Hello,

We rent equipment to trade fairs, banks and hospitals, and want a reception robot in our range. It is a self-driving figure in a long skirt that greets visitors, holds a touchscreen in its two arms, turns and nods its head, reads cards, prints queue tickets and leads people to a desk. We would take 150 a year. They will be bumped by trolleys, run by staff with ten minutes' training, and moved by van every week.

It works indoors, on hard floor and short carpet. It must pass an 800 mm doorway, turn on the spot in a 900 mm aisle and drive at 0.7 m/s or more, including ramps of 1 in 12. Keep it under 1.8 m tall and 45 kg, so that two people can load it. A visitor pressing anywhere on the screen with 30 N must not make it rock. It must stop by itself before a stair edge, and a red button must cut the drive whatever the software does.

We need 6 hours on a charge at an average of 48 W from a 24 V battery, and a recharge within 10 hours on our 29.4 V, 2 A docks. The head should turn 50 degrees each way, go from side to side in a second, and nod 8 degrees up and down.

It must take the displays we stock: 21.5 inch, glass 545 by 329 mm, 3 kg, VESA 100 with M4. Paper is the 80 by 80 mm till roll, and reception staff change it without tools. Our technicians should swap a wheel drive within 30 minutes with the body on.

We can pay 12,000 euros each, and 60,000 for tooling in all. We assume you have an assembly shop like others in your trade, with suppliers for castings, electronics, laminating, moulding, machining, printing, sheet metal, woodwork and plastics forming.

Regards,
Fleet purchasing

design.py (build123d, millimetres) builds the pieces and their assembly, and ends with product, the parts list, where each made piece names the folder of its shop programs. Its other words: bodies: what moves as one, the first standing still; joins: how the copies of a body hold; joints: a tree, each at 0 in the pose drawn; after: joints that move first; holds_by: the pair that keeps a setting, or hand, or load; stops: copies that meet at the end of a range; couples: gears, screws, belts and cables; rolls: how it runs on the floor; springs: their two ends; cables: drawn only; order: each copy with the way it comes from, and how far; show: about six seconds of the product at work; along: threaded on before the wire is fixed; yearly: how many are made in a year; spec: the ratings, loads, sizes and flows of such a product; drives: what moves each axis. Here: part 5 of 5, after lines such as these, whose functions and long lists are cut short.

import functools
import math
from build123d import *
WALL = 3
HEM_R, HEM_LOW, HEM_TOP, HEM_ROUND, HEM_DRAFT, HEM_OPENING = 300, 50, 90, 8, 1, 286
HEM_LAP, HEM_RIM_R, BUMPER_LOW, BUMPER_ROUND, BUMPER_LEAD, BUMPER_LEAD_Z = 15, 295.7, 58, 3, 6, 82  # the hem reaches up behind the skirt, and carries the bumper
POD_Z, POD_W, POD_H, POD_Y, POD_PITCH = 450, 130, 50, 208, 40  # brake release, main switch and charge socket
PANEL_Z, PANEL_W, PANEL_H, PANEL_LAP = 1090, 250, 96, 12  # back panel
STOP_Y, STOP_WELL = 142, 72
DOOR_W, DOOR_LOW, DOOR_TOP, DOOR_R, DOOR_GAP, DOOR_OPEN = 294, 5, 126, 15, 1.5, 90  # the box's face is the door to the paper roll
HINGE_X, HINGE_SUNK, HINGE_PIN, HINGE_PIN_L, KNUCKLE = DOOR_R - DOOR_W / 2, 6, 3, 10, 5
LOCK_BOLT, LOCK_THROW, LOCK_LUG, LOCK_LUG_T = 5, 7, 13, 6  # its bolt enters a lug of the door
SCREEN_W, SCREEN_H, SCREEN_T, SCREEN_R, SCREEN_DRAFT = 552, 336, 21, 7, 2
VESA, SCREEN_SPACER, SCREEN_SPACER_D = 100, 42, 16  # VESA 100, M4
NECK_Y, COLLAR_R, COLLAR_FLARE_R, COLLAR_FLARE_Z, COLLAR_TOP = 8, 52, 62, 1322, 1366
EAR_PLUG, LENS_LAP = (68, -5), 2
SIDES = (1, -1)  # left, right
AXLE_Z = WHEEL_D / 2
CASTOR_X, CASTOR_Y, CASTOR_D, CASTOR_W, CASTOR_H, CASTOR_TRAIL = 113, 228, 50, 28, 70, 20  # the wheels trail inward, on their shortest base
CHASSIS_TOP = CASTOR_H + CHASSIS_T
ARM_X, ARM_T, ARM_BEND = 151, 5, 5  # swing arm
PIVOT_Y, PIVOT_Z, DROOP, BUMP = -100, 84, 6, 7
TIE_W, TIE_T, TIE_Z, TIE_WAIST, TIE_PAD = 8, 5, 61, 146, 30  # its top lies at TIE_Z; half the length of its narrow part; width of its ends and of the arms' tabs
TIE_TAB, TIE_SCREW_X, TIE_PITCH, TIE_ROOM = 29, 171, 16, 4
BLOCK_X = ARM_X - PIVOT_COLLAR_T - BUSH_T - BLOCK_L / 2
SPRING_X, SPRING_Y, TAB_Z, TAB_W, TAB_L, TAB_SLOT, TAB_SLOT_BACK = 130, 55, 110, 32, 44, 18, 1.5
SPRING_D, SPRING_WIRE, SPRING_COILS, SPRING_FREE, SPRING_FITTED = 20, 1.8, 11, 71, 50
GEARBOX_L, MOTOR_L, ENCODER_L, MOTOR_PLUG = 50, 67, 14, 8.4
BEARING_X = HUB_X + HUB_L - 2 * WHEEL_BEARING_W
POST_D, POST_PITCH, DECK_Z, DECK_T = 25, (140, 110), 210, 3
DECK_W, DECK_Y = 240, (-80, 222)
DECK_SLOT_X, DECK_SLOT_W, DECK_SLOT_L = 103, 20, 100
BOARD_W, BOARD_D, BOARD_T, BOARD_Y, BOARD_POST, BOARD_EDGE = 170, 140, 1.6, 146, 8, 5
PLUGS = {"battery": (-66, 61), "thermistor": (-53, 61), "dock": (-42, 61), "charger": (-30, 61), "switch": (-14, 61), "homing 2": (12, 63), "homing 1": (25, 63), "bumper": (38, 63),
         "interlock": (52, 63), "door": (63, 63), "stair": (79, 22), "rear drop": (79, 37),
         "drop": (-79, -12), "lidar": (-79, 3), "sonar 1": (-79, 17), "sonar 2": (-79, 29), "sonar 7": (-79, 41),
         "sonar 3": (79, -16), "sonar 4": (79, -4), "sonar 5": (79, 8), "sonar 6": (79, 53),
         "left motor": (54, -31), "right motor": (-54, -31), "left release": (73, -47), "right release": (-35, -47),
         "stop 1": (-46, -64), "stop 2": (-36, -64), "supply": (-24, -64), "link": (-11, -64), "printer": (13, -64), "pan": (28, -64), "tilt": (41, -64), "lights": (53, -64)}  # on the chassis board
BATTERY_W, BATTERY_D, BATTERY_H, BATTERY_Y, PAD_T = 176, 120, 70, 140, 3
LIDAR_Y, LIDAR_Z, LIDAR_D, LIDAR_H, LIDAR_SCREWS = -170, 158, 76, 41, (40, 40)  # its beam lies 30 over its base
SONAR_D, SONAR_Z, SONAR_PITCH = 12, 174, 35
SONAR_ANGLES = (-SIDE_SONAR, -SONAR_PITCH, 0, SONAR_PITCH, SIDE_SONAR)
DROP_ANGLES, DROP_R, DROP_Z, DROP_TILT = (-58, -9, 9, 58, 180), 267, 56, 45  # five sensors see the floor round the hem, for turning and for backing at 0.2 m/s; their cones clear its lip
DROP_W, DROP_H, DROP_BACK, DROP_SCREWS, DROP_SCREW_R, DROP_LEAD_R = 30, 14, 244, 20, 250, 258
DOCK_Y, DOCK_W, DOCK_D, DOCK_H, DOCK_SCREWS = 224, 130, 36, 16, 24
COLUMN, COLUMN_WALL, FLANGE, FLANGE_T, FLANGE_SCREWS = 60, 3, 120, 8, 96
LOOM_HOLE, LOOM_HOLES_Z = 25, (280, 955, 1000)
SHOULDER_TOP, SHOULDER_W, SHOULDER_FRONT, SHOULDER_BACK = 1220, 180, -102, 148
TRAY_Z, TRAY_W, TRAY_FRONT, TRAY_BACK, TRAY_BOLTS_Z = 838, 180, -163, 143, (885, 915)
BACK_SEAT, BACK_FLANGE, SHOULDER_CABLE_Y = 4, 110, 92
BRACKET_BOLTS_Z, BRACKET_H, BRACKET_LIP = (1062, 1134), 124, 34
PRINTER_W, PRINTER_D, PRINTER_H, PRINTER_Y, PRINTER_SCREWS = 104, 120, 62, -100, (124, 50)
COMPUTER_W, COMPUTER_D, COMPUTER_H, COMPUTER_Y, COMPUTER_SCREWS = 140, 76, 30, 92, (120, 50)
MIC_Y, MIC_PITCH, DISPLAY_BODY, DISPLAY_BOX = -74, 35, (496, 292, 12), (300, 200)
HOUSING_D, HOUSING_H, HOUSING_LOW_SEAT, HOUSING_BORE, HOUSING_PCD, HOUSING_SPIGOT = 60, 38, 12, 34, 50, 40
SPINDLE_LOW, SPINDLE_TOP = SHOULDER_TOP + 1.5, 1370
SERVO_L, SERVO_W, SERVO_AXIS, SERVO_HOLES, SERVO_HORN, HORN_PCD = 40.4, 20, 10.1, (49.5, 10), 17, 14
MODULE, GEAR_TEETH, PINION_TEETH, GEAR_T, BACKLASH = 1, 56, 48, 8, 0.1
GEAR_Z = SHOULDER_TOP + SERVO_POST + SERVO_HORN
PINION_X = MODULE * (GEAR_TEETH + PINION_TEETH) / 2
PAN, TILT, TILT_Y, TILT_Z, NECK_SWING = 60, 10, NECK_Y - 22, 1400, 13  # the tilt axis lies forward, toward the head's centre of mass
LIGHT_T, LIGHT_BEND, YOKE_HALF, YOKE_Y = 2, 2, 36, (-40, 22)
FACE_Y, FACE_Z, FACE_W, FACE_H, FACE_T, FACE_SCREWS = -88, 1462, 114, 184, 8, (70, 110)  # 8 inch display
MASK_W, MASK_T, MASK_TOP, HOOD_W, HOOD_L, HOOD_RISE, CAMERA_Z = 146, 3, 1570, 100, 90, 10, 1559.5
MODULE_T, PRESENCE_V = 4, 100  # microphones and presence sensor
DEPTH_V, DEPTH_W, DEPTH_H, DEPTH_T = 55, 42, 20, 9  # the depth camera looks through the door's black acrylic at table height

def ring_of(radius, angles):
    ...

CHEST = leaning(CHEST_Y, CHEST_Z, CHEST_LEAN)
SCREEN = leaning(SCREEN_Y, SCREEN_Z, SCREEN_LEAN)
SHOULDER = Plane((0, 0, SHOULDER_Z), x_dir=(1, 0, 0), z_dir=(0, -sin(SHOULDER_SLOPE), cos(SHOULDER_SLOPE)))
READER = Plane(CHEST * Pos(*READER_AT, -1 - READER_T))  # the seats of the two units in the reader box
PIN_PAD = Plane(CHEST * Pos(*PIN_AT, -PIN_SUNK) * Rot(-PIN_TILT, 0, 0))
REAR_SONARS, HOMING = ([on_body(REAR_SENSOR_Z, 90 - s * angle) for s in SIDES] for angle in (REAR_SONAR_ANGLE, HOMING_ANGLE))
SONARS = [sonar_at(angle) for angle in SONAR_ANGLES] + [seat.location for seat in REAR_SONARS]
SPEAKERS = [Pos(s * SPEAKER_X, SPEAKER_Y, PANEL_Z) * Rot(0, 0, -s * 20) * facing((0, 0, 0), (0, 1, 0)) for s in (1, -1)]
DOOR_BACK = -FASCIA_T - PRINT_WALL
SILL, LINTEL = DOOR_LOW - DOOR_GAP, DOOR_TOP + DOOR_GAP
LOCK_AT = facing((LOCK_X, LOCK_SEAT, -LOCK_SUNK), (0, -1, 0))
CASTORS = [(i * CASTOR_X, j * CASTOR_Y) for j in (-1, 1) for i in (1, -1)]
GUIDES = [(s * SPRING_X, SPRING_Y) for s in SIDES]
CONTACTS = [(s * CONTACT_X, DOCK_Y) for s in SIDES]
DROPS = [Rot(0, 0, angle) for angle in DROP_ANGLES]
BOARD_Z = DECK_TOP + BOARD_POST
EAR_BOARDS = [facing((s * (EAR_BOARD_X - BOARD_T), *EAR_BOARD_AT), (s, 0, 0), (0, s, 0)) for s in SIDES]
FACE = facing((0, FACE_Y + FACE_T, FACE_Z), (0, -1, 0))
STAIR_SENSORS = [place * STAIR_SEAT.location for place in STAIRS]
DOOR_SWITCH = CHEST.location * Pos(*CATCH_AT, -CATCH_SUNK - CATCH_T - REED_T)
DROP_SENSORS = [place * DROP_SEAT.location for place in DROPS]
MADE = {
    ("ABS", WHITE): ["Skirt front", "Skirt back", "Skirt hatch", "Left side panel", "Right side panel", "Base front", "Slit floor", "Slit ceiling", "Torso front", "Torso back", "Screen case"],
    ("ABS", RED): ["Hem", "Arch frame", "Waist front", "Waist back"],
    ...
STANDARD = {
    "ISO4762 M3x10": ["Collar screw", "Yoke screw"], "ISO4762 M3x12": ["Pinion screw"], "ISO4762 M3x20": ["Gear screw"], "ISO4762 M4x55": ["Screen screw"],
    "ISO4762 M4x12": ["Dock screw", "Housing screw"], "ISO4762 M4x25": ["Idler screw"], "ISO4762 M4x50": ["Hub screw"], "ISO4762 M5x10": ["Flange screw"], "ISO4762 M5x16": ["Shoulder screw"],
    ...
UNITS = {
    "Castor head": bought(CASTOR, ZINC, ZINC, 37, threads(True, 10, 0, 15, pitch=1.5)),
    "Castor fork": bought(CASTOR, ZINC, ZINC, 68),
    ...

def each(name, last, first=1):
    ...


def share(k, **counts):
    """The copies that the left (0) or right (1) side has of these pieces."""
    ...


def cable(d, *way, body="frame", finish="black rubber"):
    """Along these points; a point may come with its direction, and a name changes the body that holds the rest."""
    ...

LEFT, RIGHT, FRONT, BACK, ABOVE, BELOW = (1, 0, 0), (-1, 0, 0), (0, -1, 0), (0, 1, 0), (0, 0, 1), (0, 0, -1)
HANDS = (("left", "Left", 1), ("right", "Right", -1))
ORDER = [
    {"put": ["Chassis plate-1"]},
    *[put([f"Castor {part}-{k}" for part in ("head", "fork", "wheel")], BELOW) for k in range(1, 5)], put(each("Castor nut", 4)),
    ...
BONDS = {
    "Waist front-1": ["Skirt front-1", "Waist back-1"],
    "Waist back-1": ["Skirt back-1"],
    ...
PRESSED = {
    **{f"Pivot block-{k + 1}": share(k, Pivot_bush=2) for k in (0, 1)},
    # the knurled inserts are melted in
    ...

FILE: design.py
PLUG_Z, COMPUTER_TOP, COLUMN_BACK, BEHIND_DECK = BOARD_Z + 11, TRAY_Z + COMPUTER_H, NECK_Y + COLUMN / 2, DECK_Y[1] + 18


def plug_of(plug):
    return PLUGS[plug][0], BOARD_Y + PLUGS[plug][1], PLUG_Z


def over_to(plug, x, y, pin=0):
    """Up past the deck at x, y, and in a bow down onto this plug of the chassis board."""
    here, there = Vector(x, y, PLUG_Z), Vector(PLUGS[plug][0] + pin, BOARD_Y + PLUGS[plug][1], PLUG_Z)
    return [((x, y, DECK_Z - 4), ABOVE), (here, ABOVE), ((here + there) / 2 + Vector(0, 0, (there - here).length / 2), there - here), (there, BELOW)]


def from_behind(plug, pin=0):
    return over_to(plug, PLUGS[plug][0] + pin, BEHIND_DECK, pin)


def from_pod(plug, x, deep):
    return [((x, POD_Y - deep, POD_Z), FRONT), ((x, POD_Y - deep - 25, POD_Z - 27), BELOW), (plug_of(plug), BELOW)]


def into_column(height, across, lift, lane):
    """Through a grommet, and up the column in this lane."""
    z = LOOM_HOLES_Z[height] + lift
    return [((across, COLUMN_BACK + 4, z), FRONT), ((across, COLUMN_BACK - 6, z), FRONT), ((*lane, z + 35), ABOVE)]


def out_of_column(height, across, lift, lane):
    z = LOOM_HOLES_Z[height] + lift
    return [((*lane, z - 30), ABOVE), ((across, COLUMN_BACK - 6, z), BACK), ((across, COLUMN_BACK + 4, z), BACK)]


def loom(plug, across, lift, lane):
    return [(plug_of(plug), ABOVE), *into_column(0, across, lift, lane), ((*lane, TRAY_Z), ABOVE)]


def through_neck(lane, x, y):
    return [((*lane, BRACKET_BOLTS_Z[1] + 15), ABOVE), ((x, NECK_Y + y, SHOULDER_TOP - 10), ABOVE), "neck", ((x, NECK_Y + y, SPINDLE_TOP + 4), ABOVE)]


def port(x, y, way=ABOVE):
    return (x, COMPUTER_Y + y, COMPUTER_TOP), way


def on(plane, *point, way=1):
    return plane.from_local_coords(point), plane.z_dir * way


def ear_plug(k, end, way):
    return on(Plane(EAR_BOARDS[k]), end * EAR_PLUG[0], EAR_PLUG[1], -6, way=way)


def sonar_way(k, lane):
    sonar, s, y = Plane(SONARS[k]), math.copysign(1, lane), BOARD_Y + PLUGS[f"sonar {k + 1}"][1]
    turn = [((20, LIDAR_Y - 57, SONAR_Z), LEFT), (80, LIDAR_Y - 20, SONAR_Z)] if SONAR_ANGLES[k] == 0 else [on(sonar, 0, 0, -60, way=-1)]
    return [on(sonar, 0, 0, -14, way=-1), *turn, ((lane, 20, SONAR_Z + 4), BACK), ((lane, y - 25, SONAR_Z + 4), BACK), *over_to(f"sonar {k + 1}", s * DECK_SLOT_X, y)]


def drop_way(k, way):
    """Up (1) from a drop sensor through its holder's sleeve, or down (-1) to it."""
    return [on(Plane(DROP_SENSORS[k]), 1.5 * way, 0, 0, way=-way), ((DROPS[k] * Pos(1.5 * way, -DROP_LEAD_R, CHASSIS_TOP)).position, (0, 0, way))][::way]


def to_door(x, y, lane, v):
    """From the computer past the column's right side, and in a slack bow by the hinge onto the door's back."""
    return [port(x, y), ((-78 - lane, 30, 940), FRONT), on(CHEST, -108 - lane, v, -75), "door", (CHEST.from_local_coords((-92, v, -40 + lane)), LEFT)]


MOTOR_END = ARM_X - GEARBOX_L - MOTOR_L - ENCODER_L - 4.5
# Each cable is drawn as one core, without its plugs, its ties and the slack that lets a cover or a drive be taken off
CABLES = [
    *[cable(d, ((PLUGS[plug][0], BATTERY_Y + BATTERY_D / 2, 125), BACK), ((PLUGS[plug][0], BEHIND_DECK, 165), ABOVE), *from_behind(plug), finish=finish)
      for plug, d, finish in (("battery", 5, "red rubber"), ("thermistor", 2, "black rubber"))],
    cable(5, *from_pod("switch", 0, 25), finish="red rubber"),
    *[cable(4, *from_pod(f"{side} release", POD_PITCH + s * 10, 47)) for side, _, s in HANDS],
    cable(3, *from_pod("interlock", POD_PITCH, 47), finish="yellow rubber"),
    cable(3, on(Plane(DOOR_SWITCH), 0, 0, 0, way=-1), ((112, -70, 860), (0, 1, -1)), ((70, 60, 720), BELOW), ((66, 130, 520), BELOW), (plug_of("door"), BELOW), finish="yellow rubber"),
    cable(4, *from_pod("charger", -POD_PITCH, 19)),
    *[cable(3, ((x, y, CASTOR_H - DOCK_H), ABOVE), ((x, y, 100), ABOVE), *from_behind("dock", 2 * s)) for s, (x, y) in zip(SIDES, CONTACTS)],
    *[cable(4.5, ((s * MOTOR_END, s * MOTOR_PLUG, AXLE_Z), (-s, 0, 0)), ((-s * 2, s * MOTOR_PLUG, AXLE_Z + 19), ABOVE), "frame", ((s * 50, 12, 150), (s, 0, 0)), ((s * 102, 60, 160), BACK),
            *over_to(f"{side} motor", s * (DECK_SLOT_X + 4), 110), body=f"{side} swing arm") for side, _, s in HANDS],
    cable(4, ((0, LIDAR_Y + LIDAR_D / 2, LIDAR_Z + 8), BACK), ((-40, -10, 178), BACK), ((-40, 70, 186), BACK), ((-84, 142, 186), RIGHT), *over_to("lidar", -DECK_SLOT_X - 3, 149)),
    *[cable(3, *sonar_way(k, lane)) for k, lane in enumerate((-108, -100, 96, 102, 108))],
    *[cable(3, on(seat, 0, 0, -14, way=-1), ((s * DECK_SLOT_X, 210, 180), FRONT), *over_to(f"sonar {k}", s * DECK_SLOT_X, 186)) for k, s, seat in zip((6, 7), SIDES, REAR_SONARS)],
    *[cable(3, on(seat, 0, 0, -14, way=-1), *from_behind(f"homing {k}")) for k, seat in enumerate(HOMING, 1)],
    cable(3, ((0, HEM_RIM_R, BUMPER_LEAD_Z), FRONT), ((0, HEM_OPENING, BUMPER_LEAD_Z), FRONT), ((20, 256, 120), ABOVE), *from_behind("bumper")),
    *[cable(2.5, *drop_way(k, 1), (*ring_of(232, [sum(DROP_ANGLES[k:k + 2]) / 2 - 90])[0], 110), *drop_way(k + 1, -1)) for k in range(3)],
    cable(2.5, *[(point, -Vector(way)) for point, way in drop_way(0, -1)[::-1]], (-170, -100, 164), ((-114, 20, 168), BACK), ((-114, 105, 178), BACK), *over_to("drop", -DECK_SLOT_X - 3, 134)),
    cable(2.5, *drop_way(4, 1), (-4, 236, 112), ((70, 218, 150), LEFT), *over_to("rear drop", DECK_SLOT_X - 3, 174)),
    cable(2.5, on(Plane(STAIR_SENSORS[1]), 0, 0, -2, way=-1), ((0, -170, 226), LEFT), on(Plane(STAIR_SENSORS[0]), -4, 0, -2)),
    cable(2.5, on(Plane(STAIR_SENSORS[0]), 4, 0, -2, way=-1), ((90, -80, 240), BACK), ((90, 110, 272), BACK), (plug_of("stair"), BELOW)),
    cable(5, *loom("supply", -4.5, -4, (-10, -6)), *out_of_column(1, -4.5, -4, (-10, -6)), port(-55, 0, BELOW), finish="red rubber"),
    cable(4, *loom("link", 4.5, -4, (10, -6)), *out_of_column(1, 4.5, -4, (10, -6)), port(55, 0, BELOW)),
    *[cable(3, *loom(f"stop {k}", across, 1.5, lane), *out_of_column(2, across, 1.5, lane), ((x, y, 1025), ABOVE), ((x, y, PANEL_Z - 22), ABOVE), ((x, STOP_Y - 47, PANEL_Z), BACK), finish="yellow rubber")
      for k, across, lane, x, y in ((1, -7.5, (-19, 17), -5, 58), (2, -3.5, (-15, 17), 5, 66))],
    cable(3, *loom("pan", 6, 2, (15, 17)), *out_of_column(2, 4, 0, (15, 17)), ((18, 62, 1025), ABOVE), ((18, 62, 1140), ABOVE), ((4, SHOULDER_CABLE_Y, SHOULDER_TOP), ABOVE),
          ((80, 35, SHOULDER_TOP + 13), FRONT), ((PINION_X + SERVO_W / 2, NECK_Y, SHOULDER_TOP + 12), RIGHT)),
    cable(3, *loom("tilt", 2, 6, (8, 17)), *through_neck((8, 17), 4, 4), ((-14, 4, 1406), ABOVE), ((YOKE_HALF - 26.7, TILT_Y, TILT_Z + 26), LEFT)),
    cable(3, *loom("lights", -2, 6, (18, -2)), *through_neck((18, -2), 4, -4), ((2, 10, 1420), ABOVE), "head", ((30, 30, 1470), LEFT), ear_plug(0, 1, 1)),
    cable(3, ear_plug(0, -1, -1), ((62, -68, 1484), BACK), ((0, 10, 1510), RIGHT), ((-62, -68, 1484), FRONT), ear_plug(1, 1, 1), body="head"),
    cable(4.5, port(-55, 24), *into_column(1, -2.5, 4.5, (-8, -1)), *through_neck((-8, -1), -3.5, -3.5), ((-22, 20, 1440), ABOVE), "head", ((-8, -30, FACE_Z), FRONT), on(Plane(FACE), 0, 0, 0)),
    cable(3, port(55, 24), *into_column(1, 4, 4, (-7, 17)), *through_neck((-7, 17), -4, 4), ((-20, 36, 1450), ABOVE), "head", ((-8, -20, CAMERA_Z - 8), FRONT), ((0, FACE_Y + 6, CAMERA_Z), FRONT)),
    cable(6, port(55, -22), ((56, 20, 990), FRONT), ((6, -72, 1060), ABOVE), on(SCREEN, 0, 0, -SCREEN_T - SCREEN_SPACER), on(SCREEN, 0, 0, WALL + 1 - SCREEN_T)),
    cable(3.5, *to_door(-55, -22, -6, 64)[:4], on(READER, -20, 0, 0)),
    cable(3.5, *to_door(-40, -28, 0, 92), (CHEST.from_local_coords((30, 80, -52)), LEFT), on(PIN_PAD, 0, 0, -18)),
    cable(2.5, *to_door(-48, -28, 4, 100), (CHEST.from_local_coords((-25, PRESENCE_V, -32)), LEFT), on(CHEST, 0, PRESENCE_V, DOOR_BACK - MODULE_T)),
    cable(3, *to_door(-60, -12, 8, 84), (CHEST.from_local_coords((-25, 66, -34)), LEFT), on(CHEST, 0, DEPTH_V, DOOR_BACK - DEPTH_T)),
    cable(3.5, ((COMPUTER_W / 2, COMPUTER_Y, TRAY_Z + 15), LEFT), ((92, 70, TRAY_Z + 10), FRONT), ((66, 20, 812), FRONT), ((42, PRINTER_Y + PRINTER_D / 2, 804), FRONT)),
    cable(4, (plug_of("printer"), ABOVE), ((36, 50, 380), ABOVE), ((36, 20, 720), ABOVE), ((42, PRINTER_Y + PRINTER_D / 2, 786), FRONT), finish="orange rubber"),
    cable(3, port(-64, -26), ((-104, 20, 1040), ABOVE), ((-104, -72, SHOULDER_TOP), ABOVE), on(SHOULDER, -MIC_PITCH, MIC_Y, -MODULE_T)),
    *[cable(3, port(s * 64, 12), ((s * 58, 72, PANEL_Z - 35), ABOVE), on(Plane(place), 0, 0, -35)) for s, place in zip(SIDES, SPEAKERS)],
]

product = {
    "name": "Reception guide robot",
    "yearly": 150,
    "pieces": {
        **{name: {"folder": name.lower().replace(" ", "_"), "material": material, "finish": finish} for (material, finish), names in MADE.items() for name in names},
        **{name: {"bought": size} for size, names in STANDARD.items() for name in names},
        **UNITS,
    },
    "bodies": {
        "frame": [],
        **{f"{side} swing arm": [f"{hand} swing arm-1", *share(k, Tie_bolt=2, Tie_washer=2, Pivot_pin=1, Pivot_circlip=1, Pivot_nut=1, Gearbox=1, Wheel_motor=1, Hub=1,
                                                               Wheel_bearing_outer_ring=2, Bearing_cap=1, Hub_screw=4)] for k, (side, hand, _) in enumerate(HANDS)},
        **{f"{side} wheel": share(k, Gearbox_shaft=1, Axle=1, Set_screw=2, Wheel_bearing_inner_ring=2, Wheel_spacer=1, Wheel_key=1, Wheel_centre=1, Tyre=1, Wheel_washer=1, Wheel_nut=1)
           for k, (side, _, _) in enumerate(HANDS)},
        **{f"castor {part} {k}": [f"Castor {part}-{k}"] for k in range(1, 5) for part in ("fork", "wheel")},
        "pinion": ["Pan servo output-1", "Pan pinion-1", *each("Pinion screw", 4)],
        "neck": ["Neck spindle-1", "Spindle circlip-1", *each("Neck bearing inner ring", 2), "Pan gear-1", "Pan stop plate-1", *each("Gear screw", 3), "Yoke-1", *each("Yoke screw", 3), "Cable bush-1", "Tilt servo-1",
                 *each("Tilt servo screw", 4), *each("Tilt servo nut", 4), "Idler nut-1", "Idler pin-1", "Idler bearing inner ring-1", "Idler washer-1", "Idler screw-1"],
        "head": ["Head frame-1", "Tilt servo output-1", *each("Horn screw", 4), "Idler bearing outer ring-1", *each("Frame nut", 4), *each("Frame screw", 4), "Face display-1", *each("Face screw", 4),
                 "Face mask-1", "Camera-1", "Head shell-1", "Left head rib-1", "Right head rib-1", "Visor-1",
                 *[f"{hand} visor {part}-1" for _, hand, _ in HANDS for part in ("ledge", "tape")], "Left ear-1", "Right ear-1", "Left ear lens-1", "Right ear lens-1", *each("Ear board", 2), *each("Ear board screw", 4)],
        "stop button": ["Stop button head-1"],
        "door": ["Reader door-1", "Door fascia-1", *each("Door pin", 2), "Door magnet-1", "Card reader-1", *each("Reader screw", 4), "PIN pad-1", *each("PIN pad nut", 4), "Presence sensor-1", "Depth camera-1"],
        "rocker": ["Main switch rocker-1"],
        "release barrel": ["Brake release barrel-1"],
        "lock plunger": ["Door lock plunger-1"],
    },
    "joins": [
        *[[a, b, "glue"] for a, others in BONDS.items() for b in others],
        *[[b, a, "press"] for a, others in PRESSED.items() for b in others],
        *[[flange, "Column-1", "weld"] for flange in each("Column flange", 2)],
        # rivet nuts are upset behind the wall
        *[[nut, f"{hand} upper arm-1", "crimp"] for k, (_, hand, _) in enumerate(HANDS) for nut in share(k, Arm_nut=2)],
        *[[nut, f"{hand} forearm-1", "crimp"] for k, (_, hand, _) in enumerate(HANDS) for nut in share(k, Wrist_nut=2)],
        *[[f"{hand} ear-1", "Head shell-1", "snap"] for _, hand, _ in HANDS],
        ["Main switch-1", "Power pod-1", "snap"],
        *[[sonar, window, "snap"] for sonar, window in zip(each("Sonar", 5), ("Side slit window-2", *3 * ["Front slit window-1"], "Side slit window-1"))],
        ["Roll spindle-1", "Ticket printer-1", "rests"], ["Paper roll-1", "Roll spindle-1", "rests"],
        *[[sensor, "Skirt hatch-1", "snap"] for sensor in each("Sonar", 7, 6) + each("Homing receiver", 2)],
    ],
    "joints": [
        *[{"name": f"{side} suspension", "type": "hinge", "on": "frame", "moves": f"{side} swing arm", "at": [s * BLOCK_X, PIVOT_Y, PIVOT_Z], "axis": LEFT, "range": [-DROOP, BUMP],
           "holds_by": "load"} for side, _, s in HANDS],  # the springs press the wheels onto the floor, which sets the arms
        *[{"name": f"{side} wheel", "type": "hinge", "on": f"{side} swing arm", "moves": f"{side} wheel", "at": [s * BEARING_X, 0, AXLE_Z], "axis": LEFT} for side, _, s in HANDS],
        *[{"name": f"castor swivel {k + 1}", "type": "hinge", "on": "frame", "moves": f"castor fork {k + 1}", "at": [x, y, CASTOR_H], "axis": ABOVE} for k, (x, y) in enumerate(CASTORS)],
        *[{"name": f"castor wheel {k + 1}", "type": "hinge", "on": f"castor fork {k + 1}", "moves": f"castor wheel {k + 1}", "at": [x, y - math.copysign(CASTOR_TRAIL, y), CASTOR_D / 2], "axis": LEFT}
          for k, (x, y) in enumerate(CASTORS)],
        {"name": "head pan", "type": "hinge", "on": "frame", "moves": "neck", "at": [0, NECK_Y, SHOULDER_TOP + HOUSING_H], "axis": ABOVE, "range": [-PAN, PAN]},
        {"name": "pan servo", "type": "hinge", "on": "frame", "moves": "pinion", "at": [PINION_X, NECK_Y, GEAR_Z], "axis": ABOVE},
        {"name": "head tilt", "type": "hinge", "on": "neck", "moves": "head", "at": [0, TILT_Y, TILT_Z], "axis": LEFT, "range": [-TILT, TILT]},
        {"name": "stop button", "type": "slide", "on": "frame", "moves": "stop button", "at": [0, STOP_Y, PANEL_Z], "axis": FRONT, "range": [0, 5]},
        {"name": "main switch", "type": "hinge", "on": "frame", "moves": "rocker", "at": [0, POD_Y, POD_Z], "axis": RIGHT, "range": [0, 20]},
        {"name": "brake release", "type": "hinge", "on": "frame", "moves": "release barrel", "at": [POD_PITCH, POD_Y, POD_Z], "axis": FRONT, "range": [0, 90]},
        {"name": "door lock", "type": "slide", "on": "frame", "moves": "lock plunger", "at": list((CHEST.location * LOCK_AT).position), "axis": list(-CHEST.y_dir), "range": [0, LOCK_THROW]},
        {"name": "paper door", "type": "hinge", "on": "frame", "moves": "door", "at": list(CHEST.from_local_coords((HINGE_X, SILL, -HINGE_SUNK))), "axis": list(-CHEST.y_dir), "range": [0, DOOR_OPEN],
         "after": {"door lock": LOCK_THROW}, "holds_by": "hand"},
    ],
    "stops": [*[{"joint": f"{side} suspension", "at": at, "between": [f"{hand} swing arm-1", f"{stop}-{k + 1}"]}
                for k, (side, hand, _) in enumerate(HANDS) for at, stop in ((-DROOP, "Spring guide"), (BUMP, "Spring cap"))],
              *[{"joint": "paper door", "at": at, "between": ["Reader door-1", stop]} for at, stop in ((0, "Reader box-1"), (DOOR_OPEN, "Stay pin-1"))]],
    "springs": [*[{"copy": f"Suspension spring-{k + 1}", "from": ["frame", [*GUIDES[k], TAB_Z + SPRING_FITTED]], "to": [f"{side} swing arm", [*GUIDES[k], TAB_Z]]} for k, (side, _, _) in enumerate(HANDS)],
                {"copy": "Cross tie-1", "from": ["left swing arm", [TIE_SCREW_X, PIVOT_Y, TIE_Z]], "to": ["right swing arm", [-TIE_SCREW_X, PIVOT_Y, TIE_Z]]}],
    "couples": [{"follows": "pan servo", "drive": "head pan", "ratio": -GEAR_TEETH / PINION_TEETH, "between": ["Pan pinion-1", "Pan gear-1"]}],
    "drives": [
        # the controller ramps the wheels at 0.5 m/s2 (20 N; the castors stay down to 80 N) and keeps the peak for sills; in a stop the tyres slip before a castor lifts
        *[{"joint": f"{side} wheel", "by": [f"Gearbox-{k + 1}", f"Gearbox shaft-{k + 1}"], "rated": 2.7, "peak": 5, "speed": 660} for k, (side, _, _) in enumerate(HANDS)],  # peak at the bridges' 3.5 A
        # a servo's rated torque is taken as a third of its stall torque
        {"joint": "head pan", "by": ["Pan servo-1", "Pan servo output-1"], "rated": 0.7, "peak": 2.2, "speed": 300},
        {"joint": "head tilt", "by": ["Tilt servo-1", "Tilt servo output-1"], "rated": 0.65, "peak": 2, "speed": 350},
    ],
    "rolls": {"along": FRONT, "wheels": [["left wheel", "Tyre-1"], ["right wheel", "Tyre-2"], *[[f"castor wheel {k}", f"Castor wheel-{k}"] for k in range(1, 5)]]},
    # Rails, all from the battery (24 V, 12 Ah) through the 15 A fuse and the main switch, made on the chassis board:
    #   24 V, 7 A peak, behind the stop relay and its soft start: two DRV8871 bridges (3.5 A each) - brake relays - motor cables - wheel motors; their encoders return in the same cables
    #   6 V, 5 A peak, behind the stop relay: pan cable - pan servo; tilt cable - tilt servo; the pulses come from the STM32
    #   12 V, 5 A (3.6 used), fused: supply cable - computer, which feeds touchscreen and speakers, and by USB reader, PIN pad, microphones, presence sensor, depth camera, face display and camera
    #   12 V, 5 A (2.1 used), a converter and a fuse of its own: printer cable - ticket printer. Both 12 V outlets have plus on pin 1, and no other lead has their plug.
    #   5 V, 3 A: lidar cable, seven sonar cables, two homing cables, the chain of four drop sensors, the rear drop cable, the chain of two stair sensors, encoders, and the ear boards by the lights cable
    #   3.3 V, 0.3 A: the STM32, and through the bumper cable a standing current in each zone of the strip; a touch and a broken lead both make the STM32 drop all three relays
    #   Each yellow cable carries one contact. The stop button's first drops the stop relay; its second drops the two brake relays, which part the motors from their bridges and
    #   short them through the release cables and two contacts of the brake release. The STM32 reads both contacts and the motors' rail, and so finds a welded contact.
    #   The coils of all three relays are fed through the door switch (door cable) and the brake release's third contact (interlock cable): with the door open or the brakes released nothing drives.
    #   The charger (29.4 V, 2 A, constant current, then voltage) stays outside, in the dock or on its lead. Dock and socket reach the battery through diodes, a 3 A fuse and a switch that the
    #   STM32 closes while voltage and thermistor are right; a plug in the socket holds all three relays off.
    #   The bumper, link and lidar cables end in JST PH plugs, which don't mate with the XH sockets of the other sensors and the servos.
    #   The link cable joins STM32 and computer; one screw of the chassis board ties the frame to ground.
    "cables": CABLES,
    # Service: the paper roll through the reader box's locked door; battery, fuse, chassis board, lidar and stair sensors through the skirt's hatch; sonars from outside;
    # cross tie, then each drive, and the drop sensors from below; the computer behind the torso's back; the head's screws behind its ears.
    "order": ORDER,
    "show": [
        {"move": {"roll": 600}, "seconds": 2},
        {"light": True, "move": {"head pan": 45, "head tilt": -8}, "seconds": 1},
        {"move": {"head tilt": 10}, "seconds": 0.6},
        {"move": {"head pan": -45, "head tilt": 0}, "seconds": 1.2},
        {"move": {"head pan": 0, "roll": 1000}, "seconds": 1.6},
    ],
    "spec": {"size": [616, 600, 1600], "grams": 38000, "volts": 24, "watts": 48, "run_hours": 6, "mates": [["Screen case-1", "VESA 100"]]},
}
